**Background**

Laboratories and pilot plants filter water, ethanol and compressed air through single membranes in a hose line. They need a reusable stainless steel in-line filter holder for 47 mm membranes, with an air vent, because a wet membrane doesn't pass trapped air.

**Goals**

- Offer at least 11 cm² of filtering area.
- Hold back no more than 7 mL of liquid between the port bores.
- Let one person change the membrane with bare hands and forceps. Closing takes no more than 2 N m and must not twist the membrane.
- Release trapped air by hand while the line is under pressure.
- Not leak to the outside if the closure is left slightly loose.

**Constraints**

- Line pressure is 6.8 bar. Membranes are rated for 2.9 bar across them, but if one clogs, whatever carries it must bear all 6.8 bar. Nothing may yield at 18 bar. Reverse surges reach 2.5 bar.
- The holder is steam-sterilised assembled at 121 °C and washed with a mild cleaner.
- It takes standard membranes, 47 mm across and 0.125 mm thick, and an optional 35 mm prefilter up to 1.2 mm thick.
- Both ends take hose of 9.5 mm bore, and also 1/4-18 NPT pipe fittings (ASME B1.20.1). The vent takes hose of 5 mm bore.
- It hangs in its hoses: at most 155 mm long, 70 mm across and 0.85 kg.
- Volume is 1,000 a year, at a works cost of no more than €150.
- The maker is a small precision machine shop that also cuts sheet. There is no budget for moulds or dies, and one fitter assembles at a bench.

---

**What the pressure does**

If the inner seal leaks, line pressure acts on the whole 47.5 mm bore that a 47 mm membrane needs: 1,772 mm² × 0.68 MPa = 1.20 kN, or 3.2 kN at proof. A clogged membrane, open over 40 mm, loads its supports with 1,257 mm² × 0.68 MPa = 855 N. I size against 304's lower yield of 205 MPa.

**1. Closing by hand without twisting the membrane**

- Flange screws need a tool.
- A hinged clamp on the usual 64 mm ferrule for this bore needs at least 4 mm of band each side. That makes 72 mm, over the limit before its nut.
- Screwing the halves directly together drags the seal round on the membrane.

I choose a separate ring, 60 mm across, on an M54 × 1.5 thread. Its lip pushes the inlet half straight down through a 0.5 mm PTFE slip washer. At an estimated 130 N of seal load, the washer drags with 130 × 0.1 × 25 = 325 N mm. At the low end of its friction, the outer O-ring should hold the inlet with about 350 N mm. That margin is thin.

The lip is 2.5 mm thick. At proof, with all the load at its inner edge, it sees 6 × 18.8 N/mm × 3.3 / 2.5² = 60 MPa.

**2. Two seals with separate jobs**

One face seal for both jobs has only 0.45 mm of squeeze, so it would leak outside once the ring slackened by a third of a turn. So there are two silicone O-rings:

- The outer one, 45 × 1.5 mm, sits on the inlet's spigot and seals in the outlet's bore. The gap is (47.5 − 45.1)/2 = 1.2 mm, a 20% squeeze that doesn't depend on the ring.
- The main one, 40 × 2.5 mm, presses the membrane's rim on the screen. The inlet's flange lands on the outlet's rim and leaves the O-ring 2.05 mm, an 18% squeeze, so a strong hand can't crush the membrane.

The main O-ring's gland is a half dovetail, 44.8 mm at the mouth and 45.7 mm at the floor. The O-ring therefore lifts off with the inlet half and leaves the membrane free. Two notches in the seat wall let forceps behind the membrane. They lie below the outer O-ring's track.

**3. Carrying the membrane with little liquid behind it**

A 0.91 mm disc held only at its rim over an open pocket would see 1.24 × 0.68 × (20/0.91)² = 407 MPa at line pressure, even without holes. It would yield. Instead, the outlet's floor has four ring grooves, 3.175 mm wide and 0.8 mm deep, and the lands between them carry the underdrain. Four radial channels, 2 mm deep, lead to the 6 mm port.

- **Underdrain:** 45 × 0.91 mm with 80 holes of 3.1 mm. Over the 6 mm port, its widest span, it sees about 1.24 × 1.8 × (3/0.91)² × 4.33/1.23 = 85 MPa at proof.
- **Support screen:** 45 × 0.38 mm with 117 slots, 0.5 mm wide. Its strips cross the 3.1 mm holes at 0.75 × 1.8 × 1.333/0.833 × (3.1/0.38)² = 144 MPa at proof.

Slots, holes and grooves are concentric, so the loose discs drain at any angle. Photo-etched holes could be finer, but slots suit the shop's own laser and the cost aim.

**4. Catching a reverse surge**

A perforated back support, 40.5 × 1.9 mm, sits 1.5 mm above the membrane. The gap takes the prefilter. At 2.5 bar in reverse its webs see on average 1.24 × 0.25 × (19.6/1.9)² × 4.3/2.1 = 68 MPa. The main O-ring grips its edge, so it stays in the inlet half. Support and screen are PTFE-coated so that the membrane doesn't stick.

**5. Letting the air out beside the hose**

A bleed tee that adds only 20 mm to the 137.5 mm line makes 157.5 mm, which is too long. The vent therefore goes into the inlet's face.

Its axis has a narrow window. The 10 mm sleeve must clear the hose adapter's corners, at 10.1 mm radius, so the axis lies beyond 15.1 mm. The 7 mm port must open inside the 39.2 mm chamber, so it lies within 16.1 mm. I set 16 mm. The ring still passes over everything.

A hollow M7 × 0.75 stem presses a PTFE packing on a flat seat. One turn lifts it about 0.7 mm, and air leaves through a 1.2 mm cross hole and the stem's barb. An FKM O-ring seals the neck. Neither the packing nor the gasket under the vent body has a metal stop, so both can be retightened after PTFE creeps, the gasket only from the opened chamber.

Left free, the stem would come out after 5.7 turns, and line pressure could throw it at whoever bleeds the line. A 1.5 mm spring pin therefore crosses the sleeve in a groove of the stem. It stops the stem after two turns, 1.5 mm up, with 2.8 mm of thread still engaged. The thread goes on carrying the pressure, so the pin bears only the turning hand. It passes that turn on to the vent body, which is held only by the 1.2 N m put on its gasket. As PTFE creeps, a hand that turns on hard against the pin could unscrew the body.

**6. Pipe threads and hoses on the same ends**

Female ports in the bodies need a 13 mm drilled depth, but the inlet is only 11.8 mm thick above its chamber. Male 1/4 NPT stubs avoid a thicker body. One hose adapter serves both ends, which gives one part at 2,000 a year. Its 11.5 mm crests are 1.21 times the hose bore.

Beside the vent, an inlet fitting has room for about 21 mm across corners, but a 3/4 inch hexagon has 22 mm. The box therefore holds an extension, 50 mm long with a 7 mm bore: a 15.5 mm hexagon with the adapter's socket, then 14 mm round up to a 15 mm stub like the bodies'. It puts a fitting's mouth 17.5 + 50 − 8 = 59.5 mm from the outlet's rim, past the open vent's end at 56.3 mm. It replaces the inlet's hose adapter. It isn't in the model yet and must be drawn before release. The vent must come out while the two are exchanged, because the spanner needs its place.

**7. Steel and weight**

304 stands water, ethanol, mild cleaner and steam, and costs less than 316L. The price is that bleach must be kept away. Behind its grip band the outlet tapers to the stub. A straight 56 mm block there would add about 84 g.

**Making**

- **Outlet and inlet bodies:** turned from bar. Sealing faces that work together are cut in one chucking. Drain grooves, notches, flats and vent port are then milled. The drain grooves' width suits a 1/8 inch cutter.
- **Locking ring:** turned from heavy tube, with a relief behind the thread.
- **Hose adapters:** sawn and turned from 11/16 inch hexagon bar. The pipe thread is single-pointed, then sized with a taper tap.
- **Inlet extension:** turned from the same bar, with the adapter's socket and the bodies' stub.
- **Vent body and stem:** turned from small bar. The body's key socket is broached and the stem is cross-drilled. The stop pin's hole is started with an end mill, because it enters the sleeve aslant, and its edges in the bore are rounded so that they don't nick the O-ring.
- **Three discs:** laser-cut from sheet. Underdrain and back support are tumbled.
- **PTFE gasket and packing:** turned from rod. The slip washer is knife-cut from sheet.
- **Bought:** three O-rings, stop pin, thread tape and membrane.

Uncoated steel parts are passivated.

**Assembly**

1. Wash the metal parts. Press the packing into the stem and fit its O-ring. Screw the stem into the vent body and drive in the stop pin.
2. Tape both stubs and tighten the adapters while a spanner still has room.
3. Screw the vent body, with its stem, onto its gasket with a 2.5 mm key from the chamber side.
4. Fit the outer O-ring, back support and main O-ring to the inlet.
5. Lay underdrain, screen and membrane in the outlet, and press the inlet half home.
6. Spring the washer into the ring, pass the ring over adapter and vent, and tighten by hand.
7. Leak-test, dry and pack with the inlet extension.

**Check against the brief**

- **Filtering area, 11 cm²:** met; the 40 mm inside the main O-ring gives 12.6 cm², less a little where the squeezed rubber bulges in.
- **Held liquid, 7 mL:** met, at about 6 mL. Upstream is 1,257 × 1.5 + 232 × 1.9 + 1,207 × 1.2 = 3.8 mL; downstream is about 1.9 mL, and small pockets add the rest.
- **Membrane change with bare hands and forceps:** to be tested; at the high end of its friction, the outer O-ring holds the inlet half with an estimated 28 N.
- **Closing torque, 2 N m:** to be tested; estimated at 1.7 N m on a dry thread. 304 can gall on 304; if repeated closing raises the torque, the ring needs another alloy.
- **No twisting of the membrane:** to be tested, given the thin margin in decision 1. If the inlet turns, a key must be added between the halves.
- **Bleeding by hand under pressure:** to be tested. The stop pin holds the stem after two turns, and the thread would let go only after 5.7. Without the pin, line pressure could throw the stem at whoever bleeds the line, so the stop must be tested under pressure before release, and the pin may be driven out only with the pressure off. The test must also show that the vent body stays tight after sterilising when a hand turns hard against the stop; if it doesn't, it needs a lock against turning.
- **No outside leak when slightly loose:** met up to a third of a turn, 0.5 mm. The outer O-ring then still bears on its straight bore, but the main one has lost its 0.45 mm of squeeze, so liquid can bypass the membrane. Ring and outlet need marks that show full closure; the model has none yet.
- **No yield at 18 bar:** to be tested; the highest stress worked here for a chosen part is 144 MPa.
- **Membrane rating, 2.9 bar:** nothing in the holder limits the difference to this, so the user must watch it. This stays open: the buyer must be asked whether the line has gauges for it.
- **Reverse surge, 2.5 bar:** to be tested. The support isn't meant for full line pressure in reverse.
- **121 °C:** not yet met for steam-sterilising. Every material stands the heat itself; PVDF has the lowest limit, about 150 °C. Steam attacks some FKM grades, so a steam-resistant one must be specified for the vent O-ring. Ring and stem must be retightened after cooling. The vent body's gasket can't be without opening the sterile holder, so the body needs a drive from outside, which the model lacks.
- **Membrane, prefilter, hoses and NPT:** met, but for large NPT fittings; the prefilter has 1.5 mm, and the vent's 6.6 mm beads are 1.32 times its hose's bore. Directly on the inlet, the vent limits NPT fittings to about 21 mm across corners. Larger ones, such as a 3/4 inch hexagon with its 22 mm, must wait for the extension. There a vent hose of 8 mm outside leaves them 2 × (16 − 4) = 24 mm.
- **Size, 155 × 70 mm:** met, at 137.5 × 60 mm; with the extension in place of the inlet's hose adapter, the length is 67.5 + 78.5 = 146 mm.
- **Mass, 0.85 kg:** met, at under 0.8 kg.
- **Cost, €150:** not costed; the works cost at 1,000 a year must be worked out before release. The shared adapter, 304, laser-cut discs and absence of moulds and dies serve it.

design.py (build123d, millimetres) builds the pieces and their assembly, and ends with product, the parts list, where each made piece names the folder of its shop programs. Its other words: bodies: what moves as one, the first standing still; joins: how the copies of a body hold; joints: a tree, each at 0 in the pose drawn; after: joints that move first; holds_by: the pair that keeps a setting, or hand, or load; flexible: thin and springy; stops: copies that meet at the end of a range; order: each copy with the way it comes from, and how far; show: about six seconds of the product at work; stands: false if it is held, hung or bolted down; comes_out: pulls right out; prop: only held or worked on; in_place: wound, tied or threaded where it sits; yearly: how many are made in a year; spec: the ratings, loads, sizes and flows of such a product; tolerances: datums, sizes and fits that matter, by piece.

FILE: design.py
"""Vented stainless steel in-line filter holder for 47 mm membranes."""
from math import asin, ceil, cos, degrees, pi, radians, tan

from build123d import *


EDGE, BREAK = 0.5, 0.2  # chamfers on large and on small edges
KNURL_PITCH, COLLAR_KNURL_PITCH, KNURL_DEPTH = 1.2, 0.8, 0.25  # the depth is a share of the pitch

# Filter stack. Every slot of the screen lies over a ring of holes in the underdrain, and each ring over a groove or the port in the outlet, however the discs are turned
MEMBRANE_D, MEMBRANE_T = 47, 0.125  # standard 47 mm disc
DISC_D = 45  # screen and underdrain; the membrane overhangs them, so that forceps get under its rim
DRAIN_T, DRAIN_HOLE, DRAIN_PITCH, DRAIN_INNER_R, DRAIN_RINGS = 0.91, 3.1, 4, 2.5, 5
SCREEN_T, SLOT_W, SLOT_PITCH, SLOT_WEB = 0.38, 0.5, 9, 0.8
BACK_D, BACK_T, BACK_HOLE, BACK_PITCH, BACK_RINGS = 40.5, 1.9, 2.2, 4.3, 4  # the main O-ring grips its edge
BACK_GAP = 1.5  # from membrane to back support: room for a 35 mm prefilter, and for the main O-ring to bulge
DRAIN_RADII = [DRAIN_INNER_R + i * DRAIN_PITCH for i in range(DRAIN_RINGS)]
SLOT_RADII = [r + side * DRAIN_PITCH / 3 for r in DRAIN_RADII for side in (-1, 0, 1)][1:]
BACK_RADII = [(i + 1) * BACK_PITCH for i in range(BACK_RINGS)]

# Double seal, in silicone of 50 Shore A: the main O-ring shuts the way round the membrane, the outer one the way to the outside
SEAL_ID, SEAL_CORD, SEAL_SQUEEZE = 40, 2.5, 0.18
OUTER_SEAL_ID, RADIAL_CORD = 45, 1.5
GROOVE_W, SEAL_PLAY = 2, 0.1  # of both radial glands, outer and vent

# Ports: 1/4-18 NPT (ASME B1.20.1), cut with their taper, but drawn straight
NPT_D, NPT_PITCH, NPT_TAPER = 13.7, 1.411, 1 / 16
NPT_TIP_D, NPT_GAUGE_D = 13.255, 13.616  # major diameter at a stub's tip and at a socket's mouth
STUB_L, STUB_THREAD_L, STUB_IN, STUB_LEAD = 15, 12.5, 8, 1  # thread and length inside the adapter
PORT_D = 6
TAPE_T = 0.3

# Closing thread
CLOSE_D, CLOSE_PITCH, CLOSE_LEAD = 54, 1.5, 1  # M54 x 1.5 6H/6g
CLOSE_PLAY = 0.11  # the flanks of each half are cut this far off the basic pitch diameter

# Locking ring and its slip washer
RING_D, RING_H, RING_KNURL_H, RING_EDGE = 60, 18, 10, 1
SKIRT_D, LIP_D = 58.5, 47
LIP_T, RING_CORE, RING_THREAD_L, RING_RELIEF_D, RING_RELIEF_W = 2.5, 52.5, 7, 54.5, 3
WASHER_D, WASHER_BORE, WASHER_T = 53.3, 47.4, 0.5  # keeps the lip from dragging the inlet round
WASHER_GROOVE_D, WASHER_GROOVE_W = 54, 0.7  # the washer is sprung in here, and has room to grow at 121 C

# Outlet body; z = 0 at its rim
BAND_D, BAND_H, BAND_GAP = 57, 9, 1
NECK_D, NECK_W, CONE_H, CONE_TOP_D = 51.5, 2.25, 8, 17
RIM_D, RIM_L = CLOSE_D - 2 * CLOSE_LEAD, 5.5  # plain ahead of the thread, so that the ring starts square
SEAT_D, SEAT_L, SEAT_LEAD = MEMBRANE_D + 0.5, 6, 1  # filter 47 seat; its bore also takes the inlet's spigot
RECESS_D = DISC_D + 0.3  # for the discs
NOTCH_D, NOTCH_H, NOTCH_DEPTH, NOTCH_UNDER = 12.7, 3.175, 1.2, 0.8  # two, for forceps, in the seat's wall between the two seals; 1/2 x 1/8 inch keyseat cutter
CHANNEL_W, CHANNEL_L, CHANNEL_H, CHANNELS, GUTTER_H = 3.175, 18, 2, 4, 0.8  # radial channels and ring grooves in the floor; 1/8 inch cutter
MEMBRANE_Z = SEAT_L - MEMBRANE_T
FLOOR_Z = SEAT_L + SCREEN_T + DRAIN_T
NOTCH_R, NOTCH_Z = (SEAT_D - NOTCH_D) / 2 + NOTCH_DEPTH, SEAT_L + NOTCH_UNDER

# Inlet body; z = 0 where it lands on the outlet's rim
BOSS_D, BOSS_PROUD, BOSS_EDGE, FLATS_AF, FLATS_H = 46.5, 4.5, 0.7, 45, 5.5
FLANGE_D, FLANGE_T = 52, 3
SPIGOT_D, SPIGOT_L = SEAT_D - SEAL_PLAY, SEAT_L - 0.5  # goes into the outlet's seat, and ends clear of the membrane
SPIGOT_GROOVE_D, SPIGOT_GROOVE_Z = 45.1, -SEAT_LEAD - GROOVE_W  # 20% squeeze of the outer O-ring
GLAND_MOUTH_D, GLAND_D = 44.8, 45.7  # half dovetail: the main O-ring lifts off with the inlet
POCKET_D, CHAMBER_D, CHAMBER_H = BACK_D + 0.25, 39.2, 1.2  # seat of the back support, and the chamber behind it
GLAND_Z = (1 - SEAL_SQUEEZE) * SEAL_CORD - MEMBRANE_Z
POCKET_Z = BACK_GAP + BACK_T - MEMBRANE_Z
ROOF_Z = POCKET_Z + CHAMBER_H

RING_TOP = FLANGE_T + WASHER_T + LIP_T
BOSS_TOP = RING_TOP + BOSS_PROUD
BAND_Z = RING_H - RING_TOP + BAND_GAP
CONE_TOP = BAND_Z + BAND_H + CONE_H
SEAL_Z = (GLAND_Z - MEMBRANE_Z) / 2

# Hose adapter, for hose of 9.5 mm bore
HEX_AF, HEX_L = 17.462, 15.5  # 11/16 inch bar
BARB_L, BARB_PITCH, BARB_BORE, BARB_FILLET = 26, 6.5, 7, 1
BARB_TIP_D, BARB_CREST_D, BARB_ROOT_D, BARB_SHANK_D = 10, 11.5, 10.5, 11.2
SOCKET_CORE, SOCKET_THREAD_L, SOCKET_L = 11.1, 10, 13  # 1/4 NPT tap drill and thread

# Vent body; z = 0 at its shoulder, which bears on the gasket alone
VENT_OFFSET, SLEEVE_D, SLEEVE_L, SLEEVE_EDGE = 16, 10, 21, 0.4
VENT_D, VENT_PITCH, VENT_CORE, VENT_PLAY = 7, 0.75, 6.3, 0.07  # M7 x 0.75 6H/6g on body and stem
VENT_BORE, SHANK_L, SHANK_RUN_OUT = 2.5, 11.8, 1
VENT_RELIEF_D, VENT_RELIEF_L = 7.1, 0.8  # plain mouth of the port: it takes the shank's run-out as the gasket sets
KEY_AF, KEY_L = 2.55, 3.8  # socket for a 2.5 mm hexagon key, open to the chamber; 1.2 N m
VALVE_SEAT_Z, SLEEVE_THREAD_Z, SLEEVE_BORE, SLEEVE_LEAD = 1, 3, 7.6, 0.8

# Vent gasket: a cup, whose floor is shut in by shank, shoulder and recess. It is drawn as tightened
GASKET_D, GASKET_PROUD = 12.5, 1.5
GASKET_T, GASKET_PLAY = 1.2, 0.1  # its floor, as thick as the recess is deep

# Vent stem; z = 0 behind the packing's head
STEM_TIP_L, STEM_THREAD_L, STEM_RELIEF_D, STEM_RELIEF_W, CROSS_D, CROSS_Z = 3.1, 4.2, 5.9, 1.1, 1.2, 2.4
PACKING_D, PACKING_T, PACKING_SQUEEZE = 5.4, 1.2, 0.03  # finger-tight
TAKE_UP = 1  # free travel left under the neck, so that the stem bears on its seat alone as the packing sets
PIN_D, PIN_L, PIN_BARB_D = VENT_BORE + 0.1, 1.5, 2.8  # the packing's pin
CATCH_D, CATCH_Z, CATCH_LEAD = PIN_BARB_D + 0.1, 0.8, 0.4  # groove in the stem for the pin's barb, and the lead-in to it
VENT_SEAL_ID, STEM_GROOVE_D, GROOVE_LAND = 5, 5.1, 0.8  # 17% squeeze
STEM_NECK_D, STEM_NECK_PROUD = SLEEVE_BORE - SEAL_PLAY, 1.5
COLLAR_D, COLLAR_L = 10.5, 8
BEAD_D, BEAD_WAIST, BEAD_PITCH, BEADS = 6.6, 4.8, 4.6, 3
BEAD_BORE, BEAD_BORE_L = 3, 24  # depth
STEM_Z = VALVE_SEAT_Z + PACKING_T - PACKING_SQUEEZE  # the stem's end in the sleeve, shut
NECK_Z = STEM_TIP_L + STEM_THREAD_L + STEM_RELIEF_W
SLEEVE_FLOOR_Z = STEM_Z + NECK_Z - TAKE_UP
COLLAR_Z = SLEEVE_L - STEM_Z + STEM_NECK_PROUD
BEAD_Z = COLLAR_Z + COLLAR_L
STEM_L = BEAD_Z + BEADS * BEAD_PITCH

# Stop pin: it crosses the sleeve beside the stem's axis, in a groove of the stem, and stops the stem before its thread lets go
STOP_D, STOP_L, STOP_OFFSET, STOP_PLAY = 1.5, 6, 3.3, 0.1
STOP_LIFT, STOP_LAND = 1.5, 1.3  # the stem's way up to the pin, and the land that then meets it
STOP_GROOVE_Z = NECK_Z + GROOVE_LAND + GROOVE_W + STOP_LAND
STOP_Z = STEM_Z + STOP_GROOVE_Z + STOP_LIFT + STOP_D / 2  # the pin's axis in the sleeve

VENT_ANGLE, INLET_HEX_ANGLE, OUTLET_HEX_ANGLE = 77, -30, -10


def stub(z):
    """Outline of a 1/4 NPT stub that stands on z."""
    return [(NPT_D, z), (NPT_D, z + STUB_L - STUB_LEAD), (NPT_D - 2 * STUB_LEAD, z + STUB_L)]


def lead(length):
    """What a 20 degree lead-in adds to a bore."""
    return round(2 * length * tan(radians(20)), 2)


# Outlines as (diameter, z), z rising; grooves as (diameter, z, width)
OUTLET_RIM = [(RIM_D - 2 * BREAK, 0), (RIM_D, BREAK), (RIM_D, RIM_L)]
OUTLET_THREAD = [(CLOSE_D, RIM_L + CLOSE_LEAD), (CLOSE_D, BAND_Z)]
OUTLET_BAND = [(BAND_D - 2 * EDGE, BAND_Z), (BAND_D, BAND_Z + EDGE), (BAND_D, BAND_Z + BAND_H - EDGE)]
OUTLET_CONE = [(BAND_D - 2 * EDGE, BAND_Z + BAND_H), (CONE_TOP_D, CONE_TOP), *stub(CONE_TOP)]
OUTLET_RECESS = [(SEAT_D + lead(SEAT_LEAD), 0), (SEAT_D, SEAT_LEAD), (SEAT_D, SEAT_L), (RECESS_D, SEAT_L), (RECESS_D, FLOOR_Z), (PORT_D, FLOOR_Z)]
OUTLET_RELIEF = (NECK_D, BAND_Z - NECK_W, NECK_W)

INLET_SPIGOT = [(SPIGOT_D - lead(SEAT_LEAD), -SPIGOT_L), (SPIGOT_D, SEAT_LEAD - SPIGOT_L), (SPIGOT_D, 0), (FLANGE_D - 2 * BREAK, 0), (FLANGE_D, BREAK)]
INLET_BOSS = [(FLANGE_D, FLANGE_T - BREAK), (FLANGE_D - 2 * BREAK, FLANGE_T), (BOSS_D, FLANGE_T), (BOSS_D, BOSS_TOP - BOSS_EDGE),
              (BOSS_D - 2 * BOSS_EDGE, BOSS_TOP), *stub(BOSS_TOP)]
INLET_GLAND = [(GLAND_MOUTH_D + BREAK, -SPIGOT_L), (GLAND_MOUTH_D, BREAK / 2 - SPIGOT_L), (GLAND_D, GLAND_Z - EDGE), (GLAND_D, GLAND_Z)]
INLET_CHAMBER = [(POCKET_D, GLAND_Z), (POCKET_D, POCKET_Z), (CHAMBER_D, POCKET_Z), (CHAMBER_D, ROOF_Z), (PORT_D, ROOF_Z)]
INLET_GROOVE = (SPIGOT_GROOVE_D, SPIGOT_GROOVE_Z, GROOVE_W)

RING_SKIRT = [(SKIRT_D - 2 * EDGE, 0), (SKIRT_D, EDGE), (SKIRT_D, RING_H - RING_KNURL_H), (RING_D, RING_H - RING_KNURL_H + (RING_D - SKIRT_D) / 2)]
RING_CROWN = [(RING_D, RING_H - RING_EDGE), (RING_D - 2 * RING_EDGE, RING_H)]
RING_MOUTH = [(CLOSE_D + 2 * BREAK, 0), (CLOSE_D, BREAK)]
RING_LIP = [(RING_CORE, RING_H - LIP_T), (LIP_D + 2 * BREAK, RING_H - LIP_T), (LIP_D, RING_H - LIP_T + BREAK), (LIP_D, RING_H - BREAK), (LIP_D + 2 * BREAK, RING_H)]
RING_RELIEF = (RING_RELIEF_D, RING_THREAD_L, RING_RELIEF_W)
RING_GROOVE = (WASHER_GROOVE_D, RING_H - LIP_T - WASHER_GROOVE_W, WASHER_GROOVE_W)

ADAPTER_L = HEX_L + BARB_L
HEX_CORNERS, HEX_FACE_D = HEX_AF / cos(radians(30)), HEX_AF - EDGE
HEX_CHAMFER = (HEX_CORNERS - HEX_FACE_D) / 2 * tan(radians(30))
RIDGE_BACK = (BARB_CREST_D - BARB_ROOT_D) / 2
ADAPTER_MOUTH = [(HEX_FACE_D, 0), (HEX_CORNERS, HEX_CHAMFER)]
ADAPTER_SHOULDER = [(HEX_CORNERS, HEX_L - HEX_CHAMFER), (HEX_FACE_D, HEX_L)]
SOCKET_CONE = [(SOCKET_CORE, SOCKET_L), (BARB_BORE, SOCKET_L + (SOCKET_CORE - BARB_BORE) / 2 * tan(radians(20)))]  # the drill's point
ADAPTER_BARB = [(BARB_SHANK_D, ADAPTER_L - 3 * BARB_PITCH),
                *[point for z in (ADAPTER_L - 2 * BARB_PITCH, ADAPTER_L - BARB_PITCH) for point in ((BARB_ROOT_D, z - RIDGE_BACK), (BARB_CREST_D, z))],
                (BARB_TIP_D, ADAPTER_L - EDGE), (BARB_TIP_D - 2 * EDGE, ADAPTER_L)]

SLEEVE_SHANK = [(VENT_D - 2 * EDGE, -SHANK_L), (VENT_D, EDGE - SHANK_L), (VENT_D, 0), (SLEEVE_D - BREAK, 0), (SLEEVE_D, BREAK / 2)]
SLEEVE_TOP = [(SLEEVE_D, SLEEVE_L - SLEEVE_EDGE), (SLEEVE_D - 2 * SLEEVE_EDGE, SLEEVE_L)]
SLEEVE_MOUTH = [(SLEEVE_BORE, SLEEVE_FLOOR_Z), (SLEEVE_BORE, SLEEVE_L - SLEEVE_LEAD), (SLEEVE_BORE + lead(SLEEVE_LEAD), SLEEVE_L)]
GASKET_CUP = [(VENT_D + GASKET_PLAY, 0), (SLEEVE_D + GASKET_PLAY, 0), (SLEEVE_D + GASKET_PLAY, GASKET_PROUD)]

STEM_VALVE = [(PACKING_D, 0), (PACKING_D, STEM_TIP_L), (VENT_D - 2 * EDGE, STEM_TIP_L), (VENT_D, STEM_TIP_L + EDGE), (VENT_D, NECK_Z),
              (STEM_NECK_D, NECK_Z + BREAK), (STEM_NECK_D, COLLAR_Z), (COLLAR_D - 2 * EDGE, COLLAR_Z), (COLLAR_D, COLLAR_Z + EDGE)]
STEM_COLLAR = [(COLLAR_D, BEAD_Z - EDGE), (COLLAR_D - 2 * EDGE, BEAD_Z), (BEAD_WAIST, BEAD_Z)]
STEM_MOUTH = [(VENT_BORE + 2 * CATCH_LEAD * tan(radians(30)), 0), (VENT_BORE, CATCH_LEAD)]
STEM_RELIEF = (STEM_RELIEF_D, NECK_Z - STEM_RELIEF_W, STEM_RELIEF_W)
STEM_GROOVE = (STEM_GROOVE_D, NECK_Z + GROOVE_LAND, GROOVE_W)  # the O-ring stays below the stop pin's hole
STEM_STOP_GROOVE = (2 * (STOP_OFFSET - STOP_PLAY) - STOP_D, STOP_GROOVE_Z, STOP_LIFT + STOP_D + TAKE_UP + 2 * STOP_PLAY)  # the pin never keeps the vent from shutting
STEM_CATCH = (CATCH_D, CATCH_Z, PIN_L - CATCH_Z)
PACKING_HEAD = [(PACKING_D, -PACKING_T), (PACKING_D, 0)]
PACKING_PIN = [(PIN_BARB_D, 0), (PIN_BARB_D, CATCH_Z + BREAK), (VENT_BORE - BREAK, PIN_L)]
PACKING_NECK = (PIN_D, 0, CATCH_Z)


def turned(outline, mode=Mode.ADD):
    """Revolves a closed outline of (diameter, z) about z, in the part that is being built."""
    with BuildSketch(Plane.XZ) as section:
        with BuildLine():
            Polyline([(d / 2, z) for d, z in outline], close=True)
        make_face()
    revolve(section.sketch, Axis.Z, mode=mode)


def groove(d, z, width, from_d):
    """Cuts a groove from the diameter from_d to d."""
    turned([(d, z), (from_d, z), (from_d, z + width), (d, z + width)], Mode.SUBTRACT)


def knurl(d, z, length, pitch):
    """Cuts a diamond knurl (DIN 82 RGE): points and crossings of grooves alternate on a grid round the band."""
    columns, rows = 2 * round(pi * d * cos(radians(30)) / pitch), round(length / pitch)
    grid = [[Vector(d / 2 - (0.01 if (i + j) % 2 else KNURL_DEPTH * pitch), 0, z + j * length / rows).rotate(Axis.Z, i * 360 / columns)
             for i in range(columns)] for j in range(rows + 1)]
    facets = [grid[0], grid[-1]]
    for j in range(rows):
        for i in range(columns):
            a, b, c, e = grid[j][i - 1], grid[j][i], grid[j + 1][i], grid[j + 1][i - 1]
            facets += [(a, b, c), (a, c, e)] if (i + j) % 2 else [(a, b, e), (b, c, e)]
    band = Solid(Shell([Face(Wire.make_polygon(facet)) for facet in facets]))
    add(Solid.make_cylinder(d, length, Plane.XY.offset(z)) - band, mode=Mode.SUBTRACT)


def holes_round(r, pitch):
    """How many holes go on a circle, a pitch apart at least."""
    return int(round(pi / asin(pitch / 2 / r), 3))


def slots_round(r):
    """How many slots go on a circle of the screen, and the angle between the centres of a slot's ends."""
    count = max(3, ceil(2 * pi * r / SLOT_PITCH))
    return count, 360 / count - degrees((SLOT_WEB + SLOT_W) / r)


def perforated_disc(d, thickness, hole_d, radii, pitch):
    with BuildPart() as disc:
        with BuildSketch():
            Circle(d / 2)
            for r in radii:
                with PolarLocations(r, holes_round(r, pitch)):
                    Circle(hole_d / 2, mode=Mode.SUBTRACT)
        extrude(amount=thickness)
    return disc.part


def make_outlet_body():
    with BuildPart() as body:
        turned([*OUTLET_RIM, *OUTLET_THREAD, *OUTLET_BAND, *OUTLET_CONE, (PORT_D, CONE_TOP + STUB_L), *OUTLET_RECESS[::-1]])
        groove(*OUTLET_RELIEF, CLOSE_D)
        for r in DRAIN_RADII[1:]:  # the lands between these grooves carry the underdrain
            groove(2 * r - CHANNEL_W, FLOOR_Z, GUTTER_H, 2 * r + CHANNEL_W)
        with BuildSketch(Plane.XY.offset(FLOOR_Z)):  # channels to the port
            with PolarLocations(CHANNEL_L / 2, CHANNELS):
                SlotCenterToCenter(CHANNEL_L, CHANNEL_W)
        extrude(amount=CHANNEL_H, mode=Mode.SUBTRACT)
        with BuildSketch(Plane.XY.offset(NOTCH_Z)):  # forceps notches
            with PolarLocations(NOTCH_R, 2):
                Circle(NOTCH_D / 2)
        extrude(amount=-NOTCH_H, mode=Mode.SUBTRACT)
        knurl(BAND_D, BAND_Z, BAND_H, KNURL_PITCH)  # runs out in the band's two chamfers
    return body.part


def make_inlet_body():
    with BuildPart() as body:
        turned([*INLET_SPIGOT, *INLET_BOSS, (PORT_D, BOSS_TOP + STUB_L), *[*INLET_GLAND, *INLET_CHAMBER][::-1]])
        groove(*INLET_GROOVE, SPIGOT_D)
        with BuildSketch(Plane.XY.offset(BOSS_TOP)):  # spanner flats
            Rectangle(BOSS_D, FLANGE_D)
            Rectangle(BOSS_D, FLATS_AF, mode=Mode.SUBTRACT)
        extrude(amount=-FLATS_H, mode=Mode.SUBTRACT)
        with Locations((VENT_OFFSET, 0, BOSS_TOP)):  # vent port
            CounterBoreHole(VENT_D / 2, (GASKET_D + GASKET_PLAY) / 2, GASKET_T)
            Hole(VENT_RELIEF_D / 2, GASKET_T + VENT_RELIEF_L)
    return body.part


def make_locking_ring():
    with BuildPart() as ring:
        turned([*RING_SKIRT, *RING_CROWN, *RING_LIP[::-1], (RING_CORE, RING_THREAD_L), (CLOSE_D, RING_THREAD_L), *RING_MOUTH[::-1]])
        groove(*RING_RELIEF, RING_CORE)
        groove(*RING_GROOVE, RING_CORE)
        knurl(RING_D, RING_H - RING_KNURL_H, RING_KNURL_H, KNURL_PITCH)
    return ring.part


def make_slip_washer():
    with BuildPart() as washer:
        with BuildSketch():
            Circle(WASHER_D / 2)
            Circle(WASHER_BORE / 2, mode=Mode.SUBTRACT)
        extrude(amount=WASHER_T)
    return washer.part


def make_hose_adapter():
    with BuildPart() as adapter:
        turned([(SOCKET_CORE, 0), *ADAPTER_MOUTH, *ADAPTER_SHOULDER, (BARB_SHANK_D, HEX_L), *ADAPTER_BARB, (BARB_BORE, ADAPTER_L), *SOCKET_CONE[::-1]])
        fillet(adapter.edges().filter_by_position(Axis.Z, HEX_L, HEX_L).sort_by(SortBy.RADIUS)[0], BARB_FILLET)
        chamfer(adapter.edges().group_by(Axis.Z)[-1].sort_by(SortBy.RADIUS)[0], BREAK)
        with BuildSketch():
            RegularPolygon(HEX_CORNERS / 2, 6)
        extrude(amount=ADAPTER_L, mode=Mode.INTERSECT)
        with Locations(Plane.XY.reverse()):  # 1/4 NPT socket
            CounterSinkHole(NPT_D / 2, NPT_D / 2 + BREAK, SOCKET_THREAD_L, 90)
    return adapter.part


def make_vent_body():
    with BuildPart() as body:
        turned([(0, -SHANK_L), *SLEEVE_SHANK, *SLEEVE_TOP, *SLEEVE_MOUTH[::-1], (0, SLEEVE_FLOOR_Z)])
        with Locations((0, 0, SLEEVE_L)):
            Hole(VENT_D / 2, SLEEVE_L - SLEEVE_THREAD_Z)
            Hole(VENT_CORE / 2, SLEEVE_L - VALVE_SEAT_Z)  # its floor is the valve's seat
            Hole(VENT_BORE / 2)
        with Locations(Plane.XZ.shift_origin((STOP_OFFSET, 0, STOP_Z))):  # for the stop pin
            Hole(STOP_D / 2)
        with BuildSketch(Plane.XY.offset(-SHANK_L)):
            RegularPolygon(KEY_AF / 2, 6, major_radius=False)
        extrude(amount=KEY_L, mode=Mode.SUBTRACT)
    return body.part


def make_vent_stem():
    with BuildPart() as stem:
        with BuildSketch(Plane.XZ):
            with BuildLine():
                Polyline([(d / 2, z) for d, z in [(BEAD_WAIST, STEM_L), (VENT_BORE, STEM_L), *STEM_MOUTH[::-1], *STEM_VALVE, *STEM_COLLAR]])
                for z in [BEAD_Z + i * BEAD_PITCH for i in range(BEADS)]:
                    ThreePointArc((BEAD_WAIST / 2, z), (BEAD_D / 2, z + BEAD_PITCH / 2), (BEAD_WAIST / 2, z + BEAD_PITCH))
            make_face()
        revolve(axis=Axis.Z)
        groove(*STEM_RELIEF, VENT_D)
        groove(*STEM_GROOVE, STEM_NECK_D)
        groove(*STEM_STOP_GROOVE, STEM_NECK_D)
        groove(*STEM_CATCH, 0)
        with Locations((0, 0, STEM_L)):
            Hole(BEAD_BORE / 2, BEAD_BORE_L)
        with Locations(Plane.YZ.shift_origin((0, 0, CROSS_Z))):
            Hole(CROSS_D / 2)
        knurl(COLLAR_D, COLLAR_Z, COLLAR_L, COLLAR_KNURL_PITCH)
    return stem.part


def make_stem_packing():
    with BuildPart() as packing:
        turned([(0, -PACKING_T), *PACKING_HEAD, *PACKING_PIN, (0, PIN_L)])
        groove(*PACKING_NECK, PIN_BARB_D)
    return packing.part


def make_stop_pin():
    """The spring pin as driven in, drawn solid"""
    with BuildPart() as pin:
        Cylinder(STOP_D / 2, STOP_L)
    return pin.part


def make_vent_gasket():
    with BuildPart() as gasket:
        turned([(VENT_D + GASKET_PLAY, -GASKET_T), *GASKET_CUP, (GASKET_D, GASKET_PROUD), (GASKET_D, -GASKET_T)])
    return gasket.part


def make_support_screen():
    with BuildPart() as screen:
        with BuildSketch():
            Circle(DISC_D / 2)
            for r in SLOT_RADII:
                count, sweep = slots_round(r)
                with PolarLocations(0, count):
                    SlotArc(Edge.make_circle(r, start_angle=-sweep / 2, end_angle=sweep / 2), SLOT_W, mode=Mode.SUBTRACT)
        extrude(amount=SCREEN_T)
    return screen.part


def make_underdrain():
    return perforated_disc(DISC_D, DRAIN_T, DRAIN_HOLE, DRAIN_RADII, DRAIN_PITCH)


def make_back_support():
    return perforated_disc(BACK_D, BACK_T, BACK_HOLE, BACK_RADII, BACK_PITCH)


def make_membrane():
    with BuildPart() as membrane:
        Cylinder(MEMBRANE_D / 2, MEMBRANE_T, align=(Align.CENTER, Align.CENTER, Align.MIN))
    return membrane.part


def make_thread_tape():
    """The turns of tape between body and adapter; the film that is squeezed inside the thread is left out"""
    with BuildPart() as tape:
        turned([(NPT_D + 2 * TAPE_T, 0), (NPT_D + 4 * TAPE_T, 0), (NPT_D + 2 * TAPE_T, 3 * TAPE_T), (NPT_D + 2 * TAPE_T, STUB_L - STUB_IN),
                (NPT_D, STUB_L - STUB_IN), (NPT_D, TAPE_T)])
    return tape.part


def make_o_ring(bore, cord):
    with BuildPart() as ring:
        Torus((bore + cord) / 2, cord / 2)
    return ring.part


AXIS_Z = RING_D / 2
UPSTREAM = Pos(0, 0, AXIS_Z) * Rot(0, -90, 0)
DOWNSTREAM = Pos(0, 0, AXIS_Z) * Rot(180, 0, 0) * Rot(0, 90, 0)
INLET = UPSTREAM * Rot(0, 0, VENT_ANGLE)
SLEEVE = INLET * Pos(VENT_OFFSET, 0, BOSS_TOP)
STEM = SLEEVE * Pos(0, 0, STEM_Z)
INLET_ADAPTER = UPSTREAM * Pos(0, 0, BOSS_TOP + STUB_L - STUB_IN) * Rot(0, 0, INLET_HEX_ANGLE)
OUTLET_ADAPTER = DOWNSTREAM * Pos(0, 0, CONE_TOP + STUB_L - STUB_IN) * Rot(0, 0, -OUTLET_HEX_ANGLE)
RING = UPSTREAM * Pos(0, 0, RING_TOP - RING_H)

if __name__ == "__main__":
    adapter, tape = make_hose_adapter(), make_thread_tape()
    assembly = Compound(children=[
        DOWNSTREAM * make_outlet_body(),  # Outlet body-1
        INLET * Pos(0, 0, SPIGOT_GROOVE_Z + GROOVE_W / 2) * make_o_ring(OUTER_SEAL_ID, RADIAL_CORD),  # Outer O-ring-1
        DOWNSTREAM * Pos(0, 0, FLOOR_Z - DRAIN_T) * make_underdrain(),  # Underdrain-1
        DOWNSTREAM * Pos(0, 0, SEAT_L) * make_support_screen(),  # Support screen-1
        DOWNSTREAM * Pos(0, 0, MEMBRANE_Z) * make_membrane(),  # Membrane-1
        INLET * Pos(0, 0, SEAL_Z) * make_o_ring(SEAL_ID, SEAL_CORD),  # Main O-ring-1
        INLET * Pos(0, 0, POCKET_Z - BACK_T) * make_back_support(),  # Back pressure support-1
        INLET * make_inlet_body(),  # Inlet body-1
        INLET * Pos(0, 0, FLANGE_T) * make_slip_washer(),  # Slip washer-1
        RING * make_locking_ring(),  # Locking ring-1
        INLET_ADAPTER * adapter,  # Hose adapter-1
        OUTLET_ADAPTER * adapter,  # Hose adapter-2
        INLET * Pos(0, 0, BOSS_TOP) * tape,  # Thread tape-1
        DOWNSTREAM * Pos(0, 0, CONE_TOP) * tape,  # Thread tape-2
        SLEEVE * make_vent_gasket(),  # Vent gasket-1
        SLEEVE * make_vent_body(),  # Vent body-1
        SLEEVE * Pos(STOP_OFFSET, 0, STOP_Z) * Rot(90, 0, 0) * make_stop_pin(),  # Stop pin-1
        STEM * make_vent_stem(),  # Vent stem-1
        STEM * make_stem_packing(),  # Stem packing-1
        STEM * Pos(0, 0, STEM_GROOVE[1] + GROOVE_W / 2) * make_o_ring(VENT_SEAL_ID, RADIAL_CORD),  # Vent O-ring-1
    ])


def at(place, z, x=0):
    return [round(v, 3) for v in (place * Pos(x, 0, z)).position]


def thread(male, d, pitch, z0, z1, x=0):
    return {"male": male, "d": d, "pitch": pitch, "from": [x, 0, z0], "to": [x, 0, z1]}


def steel(folder, *threads, finish="stainless steel"):
    return {"folder": folder, "material": "stainless steel 304", "finish": finish, "threads": list(threads)}


def act(name, joint, curve, **how):
    return {"act": name, "joint": joint, "from": curve[0][0], "to": curve[-1][0], "curve": curve, "source": "worked", **how}


UP, DOWN = [-1, 0, 0], [1, 0, 0]
ACROSS = [0, cos(radians(VENT_ANGLE)), -cos(radians(90 - VENT_ANGLE))]  # along the stop pin
RATED_BAR = 6.8  # the membrane is rated for 2.9 bar across it; its supports bear the whole line pressure
MEMBRANE_N = round(RATED_BAR / 10 * pi * (SEAL_ID / 2) ** 2)
LIFT, BACK_LIFT, SEAL_LIFT, MEMBRANE_LIFT = 32, 10, 16, 13
SEAL_FREE = SEAL_SQUEEZE * SEAL_CORD / 2  # here the main O-ring lies on its gland's floor, unsqueezed, while the holder is open
RING_OFF = (RING_H - RING_TOP - RIM_L) / CLOSE_PITCH * 360  # here it leaves the thread
RING_AWAY = RING_OFF + LIFT / CLOSE_PITCH * 360  # beyond its thread it is lifted straight, not turned
STEM_FULL = STOP_LIFT / VENT_PITCH * 360  # here the stop pin holds it, still in its thread
OPENED = {"ring": RING_AWAY, "inlet.slide": LIFT}
INLET_MOUTH = at(INLET_ADAPTER, ADAPTER_L - 2)
ON_VENT = {"grip": "Vent stem-1", "at": at(STEM, COLLAR_Z + COLLAR_L / 2, COLLAR_D / 2), "hold": "Locking ring-1",
           "by": [["Stem packing-1", "Vent body-1"], ["Vent O-ring-1", "Vent body-1"]]}
ON_RING = {"grip": "Locking ring-1", "at": at(RING, RING_H - RING_KNURL_H / 2, RING_D / 2), "hold": "Outlet body-1",
           "by": [["Locking ring-1", "Outlet body-1"], ["Slip washer-1", "Inlet body-1"], ["Main O-ring-1", "Membrane-1"]]}
ON_INLET = {"grip": "Hose adapter-1", "at": at(INLET_ADAPTER, HEX_L / 2), "hold": "Outlet body-1", "by": [["Outer O-ring-1", "Outlet body-1"], "weight"]}
ON_BACK = {"grip": "Back pressure support-1", "at": at(INLET, POCKET_Z - BACK_T, BACK_PITCH / 2), "hold": "Inlet body-1", "by": ["weight"]}
ON_SEAL = {"grip": "Main O-ring-1", "at": at(INLET, SEAL_Z, SEAL_ID / 2), "hold": "Inlet body-1", "by": [["Main O-ring-1", "Inlet body-1"], ["Main O-ring-1", "Back pressure support-1"]]}
ON_MEMBRANE = {"grip": "Membrane-1", "at": at(DOWNSTREAM, MEMBRANE_Z, (MEMBRANE_D + DISC_D) / 4), "hold": "Outlet body-1", "by": ["wet adhesion"]}

product = {
    "name": "Stainless steel in-line filter holder, 47 mm, vented",
    "yearly": 1000,
    "pieces": {
        "Outlet body": steel("outlet_body", thread(True, CLOSE_D, CLOSE_PITCH, RIM_L, BAND_Z - NECK_W),
                             thread(True, NPT_D, NPT_PITCH, CONE_TOP + STUB_L, CONE_TOP + STUB_L - STUB_THREAD_L)),
        "Inlet body": steel("inlet_body", thread(True, NPT_D, NPT_PITCH, BOSS_TOP + STUB_L, BOSS_TOP + STUB_L - STUB_THREAD_L),
                            thread(False, VENT_D, VENT_PITCH, BOSS_TOP - GASKET_T - VENT_RELIEF_L, ROOF_Z, VENT_OFFSET)),
        "Locking ring": steel("locking_ring", thread(False, CLOSE_D, CLOSE_PITCH, 0, RING_THREAD_L)),
        "Hose adapter": steel("hose_adapter", thread(False, NPT_D, NPT_PITCH, 0, SOCKET_THREAD_L)),
        "Vent body": steel("vent_body", thread(True, VENT_D, VENT_PITCH, -SHANK_L, -SHANK_RUN_OUT),
                           thread(False, VENT_D, VENT_PITCH, SLEEVE_FLOOR_Z, SLEEVE_THREAD_Z)),
        "Vent stem": steel("vent_stem", thread(True, VENT_D, VENT_PITCH, STEM_TIP_L, STEM_TIP_L + STEM_THREAD_L)),
        "Underdrain": steel("underdrain"),
        "Support screen": steel("support_screen", finish="dark grey PTFE"),
        "Back pressure support": steel("back_support", finish="dark grey PTFE"),
        "Slip washer": {"folder": "slip_washer", "material": "PTFE", "finish": "white plastic", "flexible": True},
        "Vent gasket": {"folder": "vent_gasket", "material": "PTFE", "finish": "white plastic"},
        "Stem packing": {"folder": "stem_packing", "material": "PTFE", "finish": "white plastic"},
        "Main O-ring": {"bought": f"ORING {SEAL_ID}x{SEAL_CORD}", "material": "silicone", "finish": "#b5482f rubber"},
        "Outer O-ring": {"bought": f"ORING {OUTER_SEAL_ID}x{RADIAL_CORD}", "material": "silicone", "finish": "#b5482f rubber"},
        "Vent O-ring": {"bought": f"ORING {VENT_SEAL_ID}x{RADIAL_CORD}", "material": "rubber FKM", "finish": "black rubber"},
        "Stop pin": {"bought": f"slotted spring pin ISO 8752, {STOP_D} x {STOP_L}, A2 stainless", "material": "stainless steel 304", "finish": "stainless steel", "grams": 0.1},
        "Thread tape": {"bought": "PTFE thread seal tape 12 x 0.1", "material": "PTFE", "finish": "white plastic", "grams": 0.2},
        "Membrane": {"bought": "membrane filter disc 47 mm, hydrophilic PVDF, 0.22 um pores", "material": "PVDF", "finish": "white plastic", "grams": 0.1, "prop": True},
    },
    "bodies": {
        "outlet": ["Outlet body-1"],  # screen and underdrain lie loose in it and are tipped out for cleaning
        "ring": ["Locking ring-1", "Slip washer-1"],
        "inlet": ["Inlet body-1", "Outer O-ring-1", "Hose adapter-1", "Thread tape-1", "Vent gasket-1", "Vent body-1", "Stop pin-1"],
        "stem": ["Vent stem-1", "Stem packing-1", "Vent O-ring-1"],
        "back": ["Back pressure support-1"],
        "seal": ["Main O-ring-1"],
        "membrane": ["Membrane-1"],
    },
    "joins": [["Stem packing-1", "Vent stem-1", "press"], ["Stop pin-1", "Vent body-1", "press"], ["Slip washer-1", "Locking ring-1", "snap"],
              ["Thread tape-1", "Inlet body-1", "tie"], ["Thread tape-2", "Outlet body-1", "tie"]],
    "joints": [
        {"name": "ring", "type": "screw", "on": "outlet", "moves": "ring", "at": at(UPSTREAM, 0), "axis": UP, "pitch": CLOSE_PITCH,
         "range": [0, RING_AWAY], "comes_out": True, "holds_by": ["Slip washer-1", "Inlet body-1"]},
        {"name": "inlet", "type": "turn-slide", "on": "outlet", "moves": "inlet", "at": at(UPSTREAM, 0), "axis": UP, "range": [0, LIFT],
         "comes_out": True, "after": {"ring": RING_AWAY}, "holds_by": ["Outer O-ring-1", "Outlet body-1"]},
        {"name": "vent", "type": "screw", "on": "inlet", "moves": "stem", "at": at(STEM, 0), "axis": UP, "pitch": VENT_PITCH,
         "range": [0, STEM_FULL], "holds_by": ["Vent O-ring-1", "Vent body-1"]},
        {"name": "seal", "type": "slide", "on": "inlet", "moves": "seal", "at": at(UPSTREAM, 0), "axis": DOWN, "range": [0, SEAL_LIFT],
         "comes_out": True, "after": OPENED, "holds_by": ["Main O-ring-1", "Inlet body-1"]},
        {"name": "back", "type": "slide", "on": "inlet", "moves": "back", "at": at(UPSTREAM, 0), "axis": DOWN, "range": [0, BACK_LIFT],
         "comes_out": True, "after": {**OPENED, "seal": SEAL_LIFT}, "holds_by": ["Main O-ring-1", "Back pressure support-1"]},
        {"name": "membrane", "type": "slide", "on": "outlet", "moves": "membrane", "at": at(UPSTREAM, 0), "axis": UP, "range": [0, MEMBRANE_LIFT],
         "comes_out": True, "after": OPENED},
    ],
    "stops": [{"joint": "ring", "at": 0, "between": ["Slip washer-1", "Inlet body-1"]},
              {"joint": "vent", "at": 0, "between": ["Stem packing-1", "Vent body-1"]},
              {"joint": "vent", "at": STEM_FULL, "between": ["Vent stem-1", "Stop pin-1"]}],
    "order": [  # with the inlet upward
        {"put": ["Outlet body-1"]},
        {"put": ["Thread tape-2"], "in_place": "wound"},
        {"put": ["Hose adapter-2"], "from": DOWN, "travel": 15},
        {"put": ["Underdrain-1"], "from": UP, "travel": 15},
        {"put": ["Support screen-1"], "from": UP, "travel": 15},
        {"put": ["Membrane-1"], "from": UP, "travel": 15},
        {"group": "stem", "steps": [
            {"put": ["Vent stem-1"]},
            {"put": ["Stem packing-1"], "from": DOWN, "travel": 5},
            {"put": ["Vent O-ring-1"], "from": DOWN, "travel": 15}]},
        {"group": "vent valve", "steps": [
            {"put": ["Vent body-1"]},
            {"put": ["@stem"], "from": UP, "travel": 50},
            {"put": ["Stop pin-1"], "from": ACROSS, "travel": 15}]},
        {"group": "inlet half", "steps": [
            {"put": ["Inlet body-1"]},
            {"put": ["Thread tape-1"], "in_place": "wound"},
            {"put": ["Hose adapter-1"], "from": UP, "travel": 15},
            {"put": ["Vent gasket-1"], "from": UP, "travel": 50},
            {"put": ["@vent valve"], "from": UP, "travel": 60},
            {"put": ["Outer O-ring-1"], "from": DOWN, "travel": 15},
            {"put": ["Back pressure support-1"], "from": DOWN, "travel": 15},
            {"put": ["Main O-ring-1"], "from": DOWN, "travel": 15}]},
        {"put": ["@inlet half"], "from": UP, "travel": 15},
        {"group": "ring", "steps": [
            {"put": ["Locking ring-1"]},
            {"put": ["Slip washer-1"], "from": DOWN, "travel": 20}]},
        {"put": ["@ring"], "from": UP, "travel": 80},
    ],
    "show": [{"move": {"vent": 360}, "seconds": 0.7}, {"move": {"ring": RING_OFF}, "seconds": 1.1}, {"move": OPENED, "seconds": 0.7},
             {"move": {"membrane": MEMBRANE_LIFT}, "seconds": 0.8}, {"move": {"membrane": 0}, "seconds": 0.8},
             {"move": {"ring": RING_OFF, "inlet.slide": 0}, "seconds": 0.7}, {"move": {"ring": 0}, "seconds": 1.1}, {"move": {"vent": 0}, "seconds": 0.6}],
    "stands": False,  # it hangs in its hose line
    "tolerances": {
        "Outlet body": {"general": "ISO 2768-fH", "datums": [[0, (SEAT_D + RIM_D) / 4, 0], [0, SEAT_D / 2, SEAT_L / 2]],
                        "features": [{"at": [0, SEAT_D / 2, SEAT_L / 2], "size": "H8", "ra": 0.8},
                                     {"at": [0, DISC_D / 2 - 1, FLOOR_Z], "place": 0.03}]},
        "Inlet body": {"general": "ISO 2768-fH", "datums": [[0, (SPIGOT_D + FLANGE_D) / 4, 0], [0, SPIGOT_D / 2, GLAND_Z]],
                       "features": [{"at": [0, SPIGOT_D / 2, GLAND_Z], "size": "h8"},
                                    {"at": [0, SPIGOT_GROOVE_D / 2, SPIGOT_GROOVE_Z + GROOVE_W / 2], "size": "h8", "ra": 0.8},
                                    {"at": [0, (SEAL_ID + SEAL_CORD) / 2, GLAND_Z], "place": 0.03, "ra": 0.8}]},
        "Locking ring": {"general": "ISO 2768-fH"},
        "Vent body": {"general": "ISO 2768-fH", "features": [{"at": [SLEEVE_BORE / 2, 0, SLEEVE_L - 2], "size": "H8", "ra": 0.8}]},
        "Vent stem": {"general": "ISO 2768-fH", "features": [{"at": [STEM_NECK_D / 2, 0, COLLAR_Z - STEM_NECK_PROUD], "size": "h8"},
                                                             {"at": [STEM_GROOVE_D / 2, 0, STEM_GROOVE[1] + GROOVE_W / 2], "size": "h9", "ra": 0.8},
                                                             {"at": [VENT_BORE / 2, 0, (CATCH_LEAD + CATCH_Z) / 2], "size": "H8"}]},
        "Stem packing": {"general": "ISO 2768-fH"},
        "Vent gasket": {"general": "ISO 2768-fH"},
    },
    "spec": {
        "size": [BOSS_TOP + CONE_TOP + 2 * (STUB_L - STUB_IN + ADAPTER_L), RING_D, RING_D], "grams": 800,  # the mass is an upper limit
        "mates": [["Outlet body-1", "filter 47"], ["Membrane-1", "filter disc 47"], ["Inlet body-1", "1/4 NPT"]],
        "wetted": ["Hose adapter-1", "Hose adapter-2", "Inlet body-1", "Outlet body-1", "Back pressure support-1", "Membrane-1", "Support screen-1",
                   "Underdrain-1", "Main O-ring-1", "Outer O-ring-1", "Vent body-1", "Vent gasket-1", "Vent stem-1", "Stem packing-1", "Vent O-ring-1",
                   "Thread tape-1", "Thread tape-2"],
        "meets": ["water", "ethanol", "autoclave"], "range_c": [0, 121], "bar": RATED_BAR, "use": "held, wet", "celsius": [0, 121],
        "loads": [{"in": "Inlet body-1", "bar": RATED_BAR}, {"in": "Outlet body-1", "bar": RATED_BAR},
                  {"on": "Underdrain-1", "newtons": MEMBRANE_N, "way": DOWN}, {"joint": "ring", "newton_metres": 1.69}],
        "flows": [{"of": "water", "bar": RATED_BAR, "in": INLET_MOUTH, "out": at(OUTLET_ADAPTER, ADAPTER_L - 2)},
                  {"of": "air", "bar": RATED_BAR, "in": INLET_MOUTH, "out": at(STEM, STEM_L - 2), "open": {"vent": 360}, "shut": {"vent": 0}, "bore": CROSS_D}],
        "acts": [
            act("vent open", "vent", [[0, 140], [7, 90], [15, 40], [360, 35]], **ON_VENT),
            act("screw cap open", "ring", [[0, 1100], [20, 850], [60, 400], [120, 20], [RING_OFF, 10]], **ON_RING),
            act("lift inlet half", "inlet.slide", [[0, 28], [1, 26], [2.5, 2], [LIFT, 2]], **ON_INLET),
            act("thin pick", "membrane", [[0, 0.3], [1, 0.02], [MEMBRANE_LIFT, 0.02]], **ON_MEMBRANE),
            act("O-ring out", "seal", [[SEAL_FREE, 1], [1, 1.5], [2, 0.1], [SEAL_LIFT, 0.1]], **ON_SEAL),  # this and the next three only for cleaning
            act("back support out", "back", [[0, 0.3], [1, 0.16], [BACK_LIFT, 0.16]], **ON_BACK),
            act("back support in", "back", [[BACK_LIFT, 0.16], [0, 0.16]], **ON_BACK),
            act("O-ring in", "seal", [[SEAL_LIFT, 0.1], [2, 0.1], [0.7, 2], [SEAL_FREE, 1.5]], **ON_SEAL),
            act("membrane in", "membrane", [[MEMBRANE_LIFT, 0.02], [0, 0.05]], **ON_MEMBRANE),
            act("screw cap close", "ring", [[RING_OFF, 10], [110, 20], [60, 450], [10, 1330], [0, 1690]], **ON_RING),  # once the inlet half is pressed home
            {"act": "hose on barb", "mate": "hose, 9.5 mm bore", "from": 0, "to": 20, "grip": "Hose adapter-1", "at": at(INLET_ADAPTER, HEX_L / 2),
             "by": ["hose stretch"], "curve": [[0, 0], [6.5, 35], [8, 28], [13, 50], [14.5, 43], [20, 60]], "source": "worked"},
            act("vent shut", "vent", [[360, 35], [15, 40], [7, 125], [0, 200]], **ON_VENT),
        ],
    },
}
